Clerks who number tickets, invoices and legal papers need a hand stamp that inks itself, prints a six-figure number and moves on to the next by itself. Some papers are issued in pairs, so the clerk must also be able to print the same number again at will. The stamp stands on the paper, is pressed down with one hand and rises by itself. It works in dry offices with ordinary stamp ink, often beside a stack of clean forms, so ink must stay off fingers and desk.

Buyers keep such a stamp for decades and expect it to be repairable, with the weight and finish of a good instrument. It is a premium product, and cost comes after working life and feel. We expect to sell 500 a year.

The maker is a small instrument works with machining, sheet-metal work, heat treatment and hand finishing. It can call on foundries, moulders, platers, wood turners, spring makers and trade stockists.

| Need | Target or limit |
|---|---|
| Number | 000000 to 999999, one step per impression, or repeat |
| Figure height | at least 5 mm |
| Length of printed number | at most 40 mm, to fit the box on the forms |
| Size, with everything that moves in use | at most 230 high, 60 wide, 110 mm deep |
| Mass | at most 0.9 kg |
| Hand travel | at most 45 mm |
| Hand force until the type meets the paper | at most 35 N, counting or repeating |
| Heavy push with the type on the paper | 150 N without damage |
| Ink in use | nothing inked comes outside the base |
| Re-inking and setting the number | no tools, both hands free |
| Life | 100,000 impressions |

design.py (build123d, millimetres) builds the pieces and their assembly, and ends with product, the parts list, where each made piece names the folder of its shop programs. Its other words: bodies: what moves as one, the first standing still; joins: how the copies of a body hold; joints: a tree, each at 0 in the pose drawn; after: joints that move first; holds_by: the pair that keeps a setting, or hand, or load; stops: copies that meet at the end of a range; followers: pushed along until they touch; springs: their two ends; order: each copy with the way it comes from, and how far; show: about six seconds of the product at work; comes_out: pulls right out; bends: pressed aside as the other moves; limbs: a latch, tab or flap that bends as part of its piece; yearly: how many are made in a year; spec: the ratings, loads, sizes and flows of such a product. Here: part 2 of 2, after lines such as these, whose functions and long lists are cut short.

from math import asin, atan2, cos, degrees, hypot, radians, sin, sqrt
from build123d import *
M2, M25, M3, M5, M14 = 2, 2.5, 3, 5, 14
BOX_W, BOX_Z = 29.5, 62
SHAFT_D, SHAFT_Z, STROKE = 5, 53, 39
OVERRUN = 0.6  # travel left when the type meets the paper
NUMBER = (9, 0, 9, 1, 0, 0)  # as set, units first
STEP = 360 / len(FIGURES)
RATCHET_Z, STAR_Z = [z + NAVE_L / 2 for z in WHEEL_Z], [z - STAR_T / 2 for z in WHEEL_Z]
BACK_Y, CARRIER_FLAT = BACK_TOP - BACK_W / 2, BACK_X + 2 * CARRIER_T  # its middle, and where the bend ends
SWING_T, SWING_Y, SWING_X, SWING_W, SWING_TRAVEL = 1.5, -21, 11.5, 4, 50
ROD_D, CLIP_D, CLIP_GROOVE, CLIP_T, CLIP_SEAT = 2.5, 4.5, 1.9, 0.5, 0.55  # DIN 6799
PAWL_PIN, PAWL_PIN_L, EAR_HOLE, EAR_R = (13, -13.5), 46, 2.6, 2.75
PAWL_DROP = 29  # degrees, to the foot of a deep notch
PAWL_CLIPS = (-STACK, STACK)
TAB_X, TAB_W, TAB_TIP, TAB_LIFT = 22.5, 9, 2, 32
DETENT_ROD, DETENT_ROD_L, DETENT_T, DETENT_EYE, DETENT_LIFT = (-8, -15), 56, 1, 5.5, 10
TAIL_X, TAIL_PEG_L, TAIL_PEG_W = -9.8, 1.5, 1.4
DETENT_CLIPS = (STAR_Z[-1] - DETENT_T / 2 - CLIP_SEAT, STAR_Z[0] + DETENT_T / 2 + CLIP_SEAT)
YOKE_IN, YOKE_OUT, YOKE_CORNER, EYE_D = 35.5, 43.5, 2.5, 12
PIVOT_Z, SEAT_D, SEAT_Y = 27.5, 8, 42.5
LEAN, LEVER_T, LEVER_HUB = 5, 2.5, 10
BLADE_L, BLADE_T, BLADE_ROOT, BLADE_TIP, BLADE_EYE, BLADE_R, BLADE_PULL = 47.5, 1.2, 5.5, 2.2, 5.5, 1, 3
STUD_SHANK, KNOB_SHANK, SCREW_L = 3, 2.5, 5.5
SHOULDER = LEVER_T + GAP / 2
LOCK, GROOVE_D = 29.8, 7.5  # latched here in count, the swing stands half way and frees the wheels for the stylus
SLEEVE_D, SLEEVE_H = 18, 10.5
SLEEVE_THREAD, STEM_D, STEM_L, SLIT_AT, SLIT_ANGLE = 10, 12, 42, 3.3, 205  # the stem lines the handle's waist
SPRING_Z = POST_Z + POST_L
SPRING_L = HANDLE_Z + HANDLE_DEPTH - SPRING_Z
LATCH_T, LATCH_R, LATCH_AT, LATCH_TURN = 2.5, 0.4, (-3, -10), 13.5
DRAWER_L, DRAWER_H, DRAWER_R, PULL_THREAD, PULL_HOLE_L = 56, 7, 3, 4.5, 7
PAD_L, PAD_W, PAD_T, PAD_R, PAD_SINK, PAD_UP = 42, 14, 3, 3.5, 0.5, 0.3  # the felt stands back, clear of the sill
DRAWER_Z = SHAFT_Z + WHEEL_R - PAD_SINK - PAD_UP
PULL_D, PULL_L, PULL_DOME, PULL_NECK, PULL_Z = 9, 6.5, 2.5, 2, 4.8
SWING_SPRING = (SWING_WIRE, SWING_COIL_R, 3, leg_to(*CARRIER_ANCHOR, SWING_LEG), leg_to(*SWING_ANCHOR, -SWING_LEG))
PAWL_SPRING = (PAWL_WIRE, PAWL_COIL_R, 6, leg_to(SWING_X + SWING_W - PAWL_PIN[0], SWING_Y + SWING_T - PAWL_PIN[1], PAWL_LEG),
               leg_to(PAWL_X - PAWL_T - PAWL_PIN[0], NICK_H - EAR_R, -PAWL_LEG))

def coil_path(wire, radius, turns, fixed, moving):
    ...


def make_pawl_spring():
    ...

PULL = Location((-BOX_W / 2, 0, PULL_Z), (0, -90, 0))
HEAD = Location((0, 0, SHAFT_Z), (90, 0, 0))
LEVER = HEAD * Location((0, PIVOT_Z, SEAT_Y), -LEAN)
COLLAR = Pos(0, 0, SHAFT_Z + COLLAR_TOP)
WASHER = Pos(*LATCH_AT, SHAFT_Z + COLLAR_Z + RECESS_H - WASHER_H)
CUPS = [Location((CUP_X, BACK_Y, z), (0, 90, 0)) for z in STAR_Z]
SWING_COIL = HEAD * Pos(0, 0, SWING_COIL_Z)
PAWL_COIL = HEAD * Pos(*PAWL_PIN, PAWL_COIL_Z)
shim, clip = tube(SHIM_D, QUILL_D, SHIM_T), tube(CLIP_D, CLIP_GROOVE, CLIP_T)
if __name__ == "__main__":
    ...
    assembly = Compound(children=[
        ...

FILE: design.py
        *[HEAD * Pos(*at, z) * clip for at, (low, high) in ((PAWL_PIN, PAWL_CLIPS), (DETENT_ROD, DETENT_CLIPS)) for z in (low, high - CLIP_T)],  # Clip
        PAWL_COIL * make_pawl_spring(),  # Pawl spring-1
    ])


def made(name, material, finish, **more):
    return {name: {"folder": name.lower().replace(" ", "_"), "material": material, "finish": finish, **more}}

def thread(male, d, pitch, start, end):
    return {"male": male, "d": d, "pitch": pitch, "from": start, "to": end}


def copies(name, count):
    return [f"{name}-{k + 1}" for k in range(count)]


def put(names, way=None, travel=30):
    return {"put": names if isinstance(names, list) else [names], **({"from": way, "travel": travel} if way else {})}


def legs(name, place, sizes, fixed, moving):
    path = place * coil_path(*sizes)
    return {"copy": name, "from": [fixed, path @ 0], "to": [moving, path @ 1]}


def move(seconds, **joints):
    return {"move": {name.replace("_", " "): to for name, to in joints.items()}, "seconds": seconds, "steady": True}


LEFT, RIGHT, FRONT, REAR, ABOVE, BELOW = [-1, 0, 0], [1, 0, 0], [0, -1, 0], [0, 1, 0], [0, 0, 1], [0, 0, -1]
ON_SHAFT = {"type": "hinge", "at": HEAD.position, "axis": FRONT}
PLACES = range(1, len(NUMBER) + 1)
TURN_PINS, DETENT_SPACERS, DETENT_SPRINGS = copies("Turn pin", 4), copies("Detent spacer", len(NUMBER) - 1), copies("Detent spring", len(NUMBER))
BRASS, SOFT_BRASS, CAST = "brass C360", "brass C260", "brass CC754S"
TURNED, TOUGH, CASE = "free-cutting steel 11SMnPb30", "alloy steel 42CrMo4", "case-hardening steel 16MnCr5"
MELLOW, GREY = "#96773d brass", "#757373 steel"

product = {
    "name": "Self-inking numbering stamp",
    "yearly": 500,

    "pieces": {
        **made("Frame", CAST, MELLOW),
        **made("Post", TURNED, "steel"),
        **made("Turning plate", CASE, "blackened steel"),
        **made("Drawer", BRASS, MELLOW, threads=[thread(False, M25, 0.45, PULL.position, [-PAD_W / 2, 0, PULL_Z])]),
        **made("Pad", "felt", "black felt"),
        **made("Drawer spring", "spring steel", "steel", flexible=True),
        **made("Drawer knob", BRASS, "nickel", threads=[thread(True, M25, 0.45, [0, 0, 0], [0, 0, -PULL_THREAD])]),
        **made("Yoke", CAST, MELLOW, threads=[thread(False, M3, 0.5, [0, -SEAT_Y, PIVOT_Z], [0, -YOKE_IN, PIVOT_Z])]),
        **made("Gate", BRASS, MELLOW),
        **made("Sleeve", BRASS, MELLOW, threads=[thread(True, M14, 1.5, [0, 0, SLEEVE_H], [0, 0, SLEEVE_H + SLEEVE_THREAD])]),
        **made("Handle", "rosewood", "#2b1b1b rosewood", threads=[thread(False, M14, 1.5, [0, 0, 0], [0, 0, SLEEVE_THREAD])]),
        **made("Return spring", "spring steel", "steel"),
        **made("Latch", SOFT_BRASS, MELLOW),
        **made("Latch pin", SOFT_BRASS, MELLOW, set=True),
        **made("Selector", TOUGH, GREY),
        **made("Stud", "cold-heading steel C10C", "blackened steel", set=True),
        **made("Selector knob", SOFT_BRASS, MELLOW, set=True),
        **made("Pivot screw", TURNED, GREY, threads=[thread(True, M3, 0.5, [0, 0, -SHOULDER], [0, 0, -SHOULDER - SCREW_L])]),
        **made("Wing", CASE, GREY),
        **made("Shaft", "steel C45", "steel"),
        **made("Carrier", "structural steel S355", GREY),
        **made("Quill", "steel C45", "steel"),
        **made("Detent", "spring steel", "steel"),
        **made("Detent rod", "steel C45", "steel"),
        **made("Detent spacer", BRASS, "brass"),
        **made("Detent spring", "spring steel", "steel"),
        **made("Click spring", "spring steel", "steel", flexible=True),
        **made("Wheel", SOFT_BRASS, "brass", set=True),
        **made("Ratchet", "steel C45", "steel"),
        **made("Swing", "structural steel S355", GREY),
        **made("Hub", TURNED, GREY),
        **made("Spacer", BRASS, "brass"),
        **made("Swing spring", "spring steel", "steel"),
        **made("Pawl", "steel C45", "blackened steel"),
        **made("Pawl pin", "steel C45", "steel"),
        **made("Pawl spring", "spring steel", "steel"),
        # every screw, the made ones too, is set with locking varnish
        "Post screw": {"bought": "ISO10642 M5x16"},
        "Plate screw": {"bought": "ISO10642 M2.5x6"},
        "Drawer screw": {"bought": "ISO7045 M2x4"},
        "Click screw": {"bought": "ISO7045 M2x3"},
        "Set screw": {"bought": "ISO4026 M3x4"},
        "Wave washer": {"bought": "DIN137 M2.5"},
        "Clip": {"bought": "DIN6799 1.9"},
        "Anchor pin": {"bought": "ISO2338 2x5"},
        "Turn pin": {"bought": "hardened dowel pin ISO 8734 3m6 x 6", "material": "bearing steel 100Cr6", "finish": "steel"},
        "Shim": {"bought": "shim washer DIN 988 7 x 13 x 0.2", "material": "steel", "finish": "steel"},
    },
    "bodies": {  # springs, and the loose spacers, shims and rods, are listed with one body that they lie on
        "frame": ["Frame-1"],
        "drawer": ["Drawer-1", "Pad-1", "Drawer knob-1", "Drawer spring-1", "Drawer screw-1"],
        "yoke": ["Yoke-1", "Gate-1", "Sleeve-1", "Handle-1", "Return spring-1", "Pivot screw-1"],
        "latch": ["Latch-1", "Latch pin-1", "Wave washer-1"],
        "selector": ["Selector-1", "Stud-1", "Selector knob-1"],
        "head": ["Carrier-1", *TURN_PINS, "Anchor pin-1", "Swing spring-1", "Click spring-1", *copies("Click screw", 2),
                 "Detent rod-1", "Clip-3", "Clip-4", *DETENT_SPACERS, *DETENT_SPRINGS],
        "swing": ["Swing-1", "Hub-1", "Set screw-1", "Shaft-1", "Wing-1", "Quill-1", "Spacer-1", *copies("Shim", 2), "Anchor pin-2",
                  "Pawl pin-1", "Clip-1", "Clip-2", "Pawl spring-1"],
        "pawl": ["Pawl-1"],
        **{f"wheel {k}": [f"Wheel-{k}", f"Ratchet-{k}"] for k in PLACES},
        **{f"detent {k}": [f"Detent-{k}"] for k in PLACES},
    },
    "joins": [
        ["Pad-1", "Drawer-1", "glue"],
        ["Gate-1", "Yoke-1", "solder"], ["Sleeve-1", "Yoke-1", "solder"], ["Hub-1", "Swing-1", "solder"],  # soft solder throughout
        ["Latch pin-1", "Latch-1", "stake"], ["Stud-1", "Selector-1", "stake"], ["Selector knob-1", "Selector-1", "stake"],
        *[[f"Wheel-{k}", f"Ratchet-{k}", "stake"] for k in PLACES],
        *[[name, "Carrier-1", "press"] for name in (*TURN_PINS, "Anchor pin-1")],
        ["Anchor pin-2", "Swing-1", "press"], ["Shaft-1", "Wing-1", "press"],
    ],
    "joints": [
        {"name": "stroke", "type": "slide", "on": "frame", "moves": "yoke", "at": COLLAR.position, "axis": BELOW, "range": [0, STROKE + OVERRUN]},
        {"name": "turn", "on": "yoke", "moves": "head", **ON_SHAFT, "range": [-3, 181]},  # half a turn, and the pins' play
        {"name": "swing", "on": "head", "moves": "swing", **ON_SHAFT, "range": [-SWING_TRAVEL, 0]},
        {"name": "pawl", "type": "hinge", "on": "swing", "moves": "pawl", "at": (HEAD * Pos(PAWL_PIN)).position, "axis": FRONT, "range": [-TAB_LIFT, PAWL_DROP]},
        # the wheels run on the quill, and only forward
        *[{"name": f"wheel {k}", "on": "head", "moves": f"wheel {k}", **ON_SHAFT, "after": {"selector": 2 * LEAN, "stroke": LOCK},
           "holds_by": [f"Detent-{k}", f"Wheel-{k}"]} for k in PLACES],
        *[{"name": f"detent {k}", "type": "hinge", "on": "head", "moves": f"detent {k}", "at": (HEAD * Pos(DETENT_ROD)).position, "axis": FRONT,
           "range": [-DETENT_LIFT, 1]} for k in PLACES],
        {"name": "selector", "type": "hinge", "on": "yoke", "moves": "selector", "at": LEVER.position, "axis": FRONT, "range": [0, 2 * LEAN],
         "after": {"blade": BLADE_PULL}, "holds_by": ["Selector-1", "Yoke-1"]},
        {"name": "latch", "type": "hinge", "on": "yoke", "moves": "latch", "at": WASHER.position, "axis": BELOW, "range": [0, LATCH_TURN],
         "after": {"stroke": LOCK}, "holds_by": ["Wave washer-1", "Yoke-1"]},
        {"name": "drawer", "type": "slide", "on": "frame", "moves": "drawer", "at": [0, 0, DRAWER_Z], "axis": LEFT, "range": [0, BOX_W],
         "after": {"stroke": LOCK}, "comes_out": True, "holds_by": ["Drawer spring-1", "Frame-1"]},
    ],
    "limbs": [{"name": "blade", "of": "Selector-1", "box": [[-LEVER_HUB / 2, LEVER_HUB / 2 + 1, -1], [LEVER_HUB / 2, BLADE_L + BLADE_EYE, LEVER_T + 1]],
               "at": (LEVER * Pos(0, LEVER_HUB / 2 + 1, BLADE_T / 2)).position, "axis": LEVER.x_axis.direction, "range": [0, BLADE_PULL],
               "with": ["Selector knob-1"]}],
    "stops": [
        {"joint": "stroke", "at": 0, "between": ["Shaft-1", "Frame-1"]},
        {"joint": "stroke", "at": STROKE + OVERRUN, "between": ["Yoke-1", "Frame-1"]},  # in use the paper stops it first
        {"joint": "swing", "at": 0, "between": ["Swing-1", "Carrier-1"]},
        {"joint": "swing", "at": -SWING_TRAVEL, "between": ["Swing-1", "Detent rod-1"]},
        {"joint": "pawl", "at": -TAB_LIFT, "between": ["Pawl-1", "Swing-1"]},
        *[{"joint": "selector", "at": at, "between": ["blade", "Gate-1"]} for at in (0, 2 * LEAN)],
        {"joint": "latch", "at": 0, "between": ["Latch-1", "Sleeve-1"]},
        {"joint": "latch", "at": LATCH_TURN, "between": ["Latch-1", "Post-1"]},
        {"joint": "drawer", "at": 0, "between": ["Drawer knob-1", "Frame-1"]},
    ],
    "followers": [
        # no spring turns the head: both plates drive it, both ways
        *[{"joint": "turn", "between": [name, "Turning plate-1"], "toward": -1, "runs_on": 75} for name in TURN_PINS[:2]],
        {"joint": "swing", "between": ["Wing-1", "Stud-1"], "toward": 1},
        {"joint": "pawl", "between": ["Pawl-1", *copies("Ratchet", len(NUMBER))], "toward": 1},
        *[{"joint": f"detent {k}", "between": [f"Detent-{k}", f"Wheel-{k}"], "toward": 1} for k in PLACES],
    ],
    "bends": [["Click spring-1", f"Ratchet-{k}"] for k in PLACES],
    "springs": [
        {"copy": "Return spring-1", "from": ["frame", [0, 0, SPRING_Z]], "to": ["yoke", [0, 0, SPRING_Z + SPRING_L]]},
        legs("Swing spring-1", SWING_COIL, SWING_SPRING, "head", "swing"),
        legs("Pawl spring-1", PAWL_COIL, PAWL_SPRING, "swing", "pawl"),
        *[{"copy": name, "from": ["head", (HEAD * cup).position], "to": [f"detent {k}", (HEAD * Pos(TAIL_X, BACK_Y, z)).position]}
          for k, name, cup, z in zip(PLACES, DETENT_SPRINGS, CUPS, STAR_Z)],
    ],
    "spec": {
        "size": [49, 95, 209], "grams": 750,
        "work": [{"drive": "stroke", "by": "hand", "out": "stroke", "travel": STROKE, "newtons": 100}],
        "loads": [{"joint": "stroke", "newtons": 150}],
    },
    "order": [
        *[{"group": f"wheel {k}", "steps": [put(f"Wheel-{k}"), put(f"Ratchet-{k}", FRONT)]} for k in PLACES],
        {"group": "spring", "steps": [put("Spacer-1"), put("Swing spring-1", REAR)]},
        {"group": "swing", "steps": [put("Swing-1"), put("Hub-1", FRONT), put("Anchor pin-2", REAR)]},
        {"group": "head", "steps": [
            put("Carrier-1"), put(TURN_PINS[:2], FRONT), put(TURN_PINS[2:], REAR), put(DETENT_SPRINGS, RIGHT),
            put(copies("Detent", len(NUMBER)), RIGHT), put(DETENT_SPACERS, ABOVE), put("Detent rod-1", FRONT, 70), put(["Clip-3", "Clip-4"], ABOVE),
            {"put": ["@swing"], "path": [[3, 0, 3], [0, 0, 40]]}, *[put(f"@wheel {k}", ABOVE, 40) for k in PLACES], put(copies("Shim", 2), ABOVE),
            put("@spring", ABOVE), put("Quill-1", REAR, 70), put("Anchor pin-1", REAR),
            put("Click spring-1", LEFT), put(copies("Click screw", 2), LEFT),
            put("Pawl spring-1", RIGHT), put("Pawl-1", RIGHT), put("Pawl pin-1", FRONT, 60), put(["Clip-1", "Clip-2"], LEFT)]},
        {"group": "selector", "steps": [put("Selector-1"), put(["Stud-1", "Selector knob-1"], FRONT)]},
        {"group": "yoke", "steps": [
            put("Yoke-1"), put("Sleeve-1", ABOVE), put("@selector", FRONT), put("Gate-1", FRONT), put("Pivot screw-1", FRONT), put("Latch-1", [-1, -1, 0]),
            put("Wave washer-1", BELOW), put("Latch pin-1", BELOW)]},
        {"group": "shaft", "steps": [put("Shaft-1"), put("Wing-1", FRONT)]},
        {"group": "drawer", "steps": [
            put("Drawer-1"), put("Drawer spring-1", ABOVE), put("Drawer screw-1", ABOVE), put("Pad-1", BELOW), put("Drawer knob-1", LEFT)]},
        put("Frame-1"), put("Post-1", ABOVE), put("Post screw-1", BELOW, 90), put("@yoke", ABOVE, 100), put("@drawer", LEFT, 40),
        {"put": ["@head"], "path": [[0, 0, -10], [50, 0, 0]]}, put("@shaft", FRONT, 100), put("Set screw-1", LEFT),
        put(copies("Turning plate", 2), BELOW, 60), put(copies("Plate screw", 2), FRONT), put(copies("Plate screw", 4)[2:], REAR),
        put("Return spring-1", ABOVE), put("Handle-1", ABOVE, 80),
    ],
    "show": [
        move(0.3, blade=BLADE_PULL), move(0.4, selector=2 * LEAN), move(0.2, blade=0),
        move(0.8, stroke=STROKE), move(0.2, stroke=LOCK + 3),
        move(0.3, stroke=LOCK - 3, wheel_1=STEP, wheel_2=STEP), move(0.6, stroke=0),
        move(0.6, stroke=LOCK), move(0.2, latch=LATCH_TURN), move(0.5, drawer=20),
    ],
}
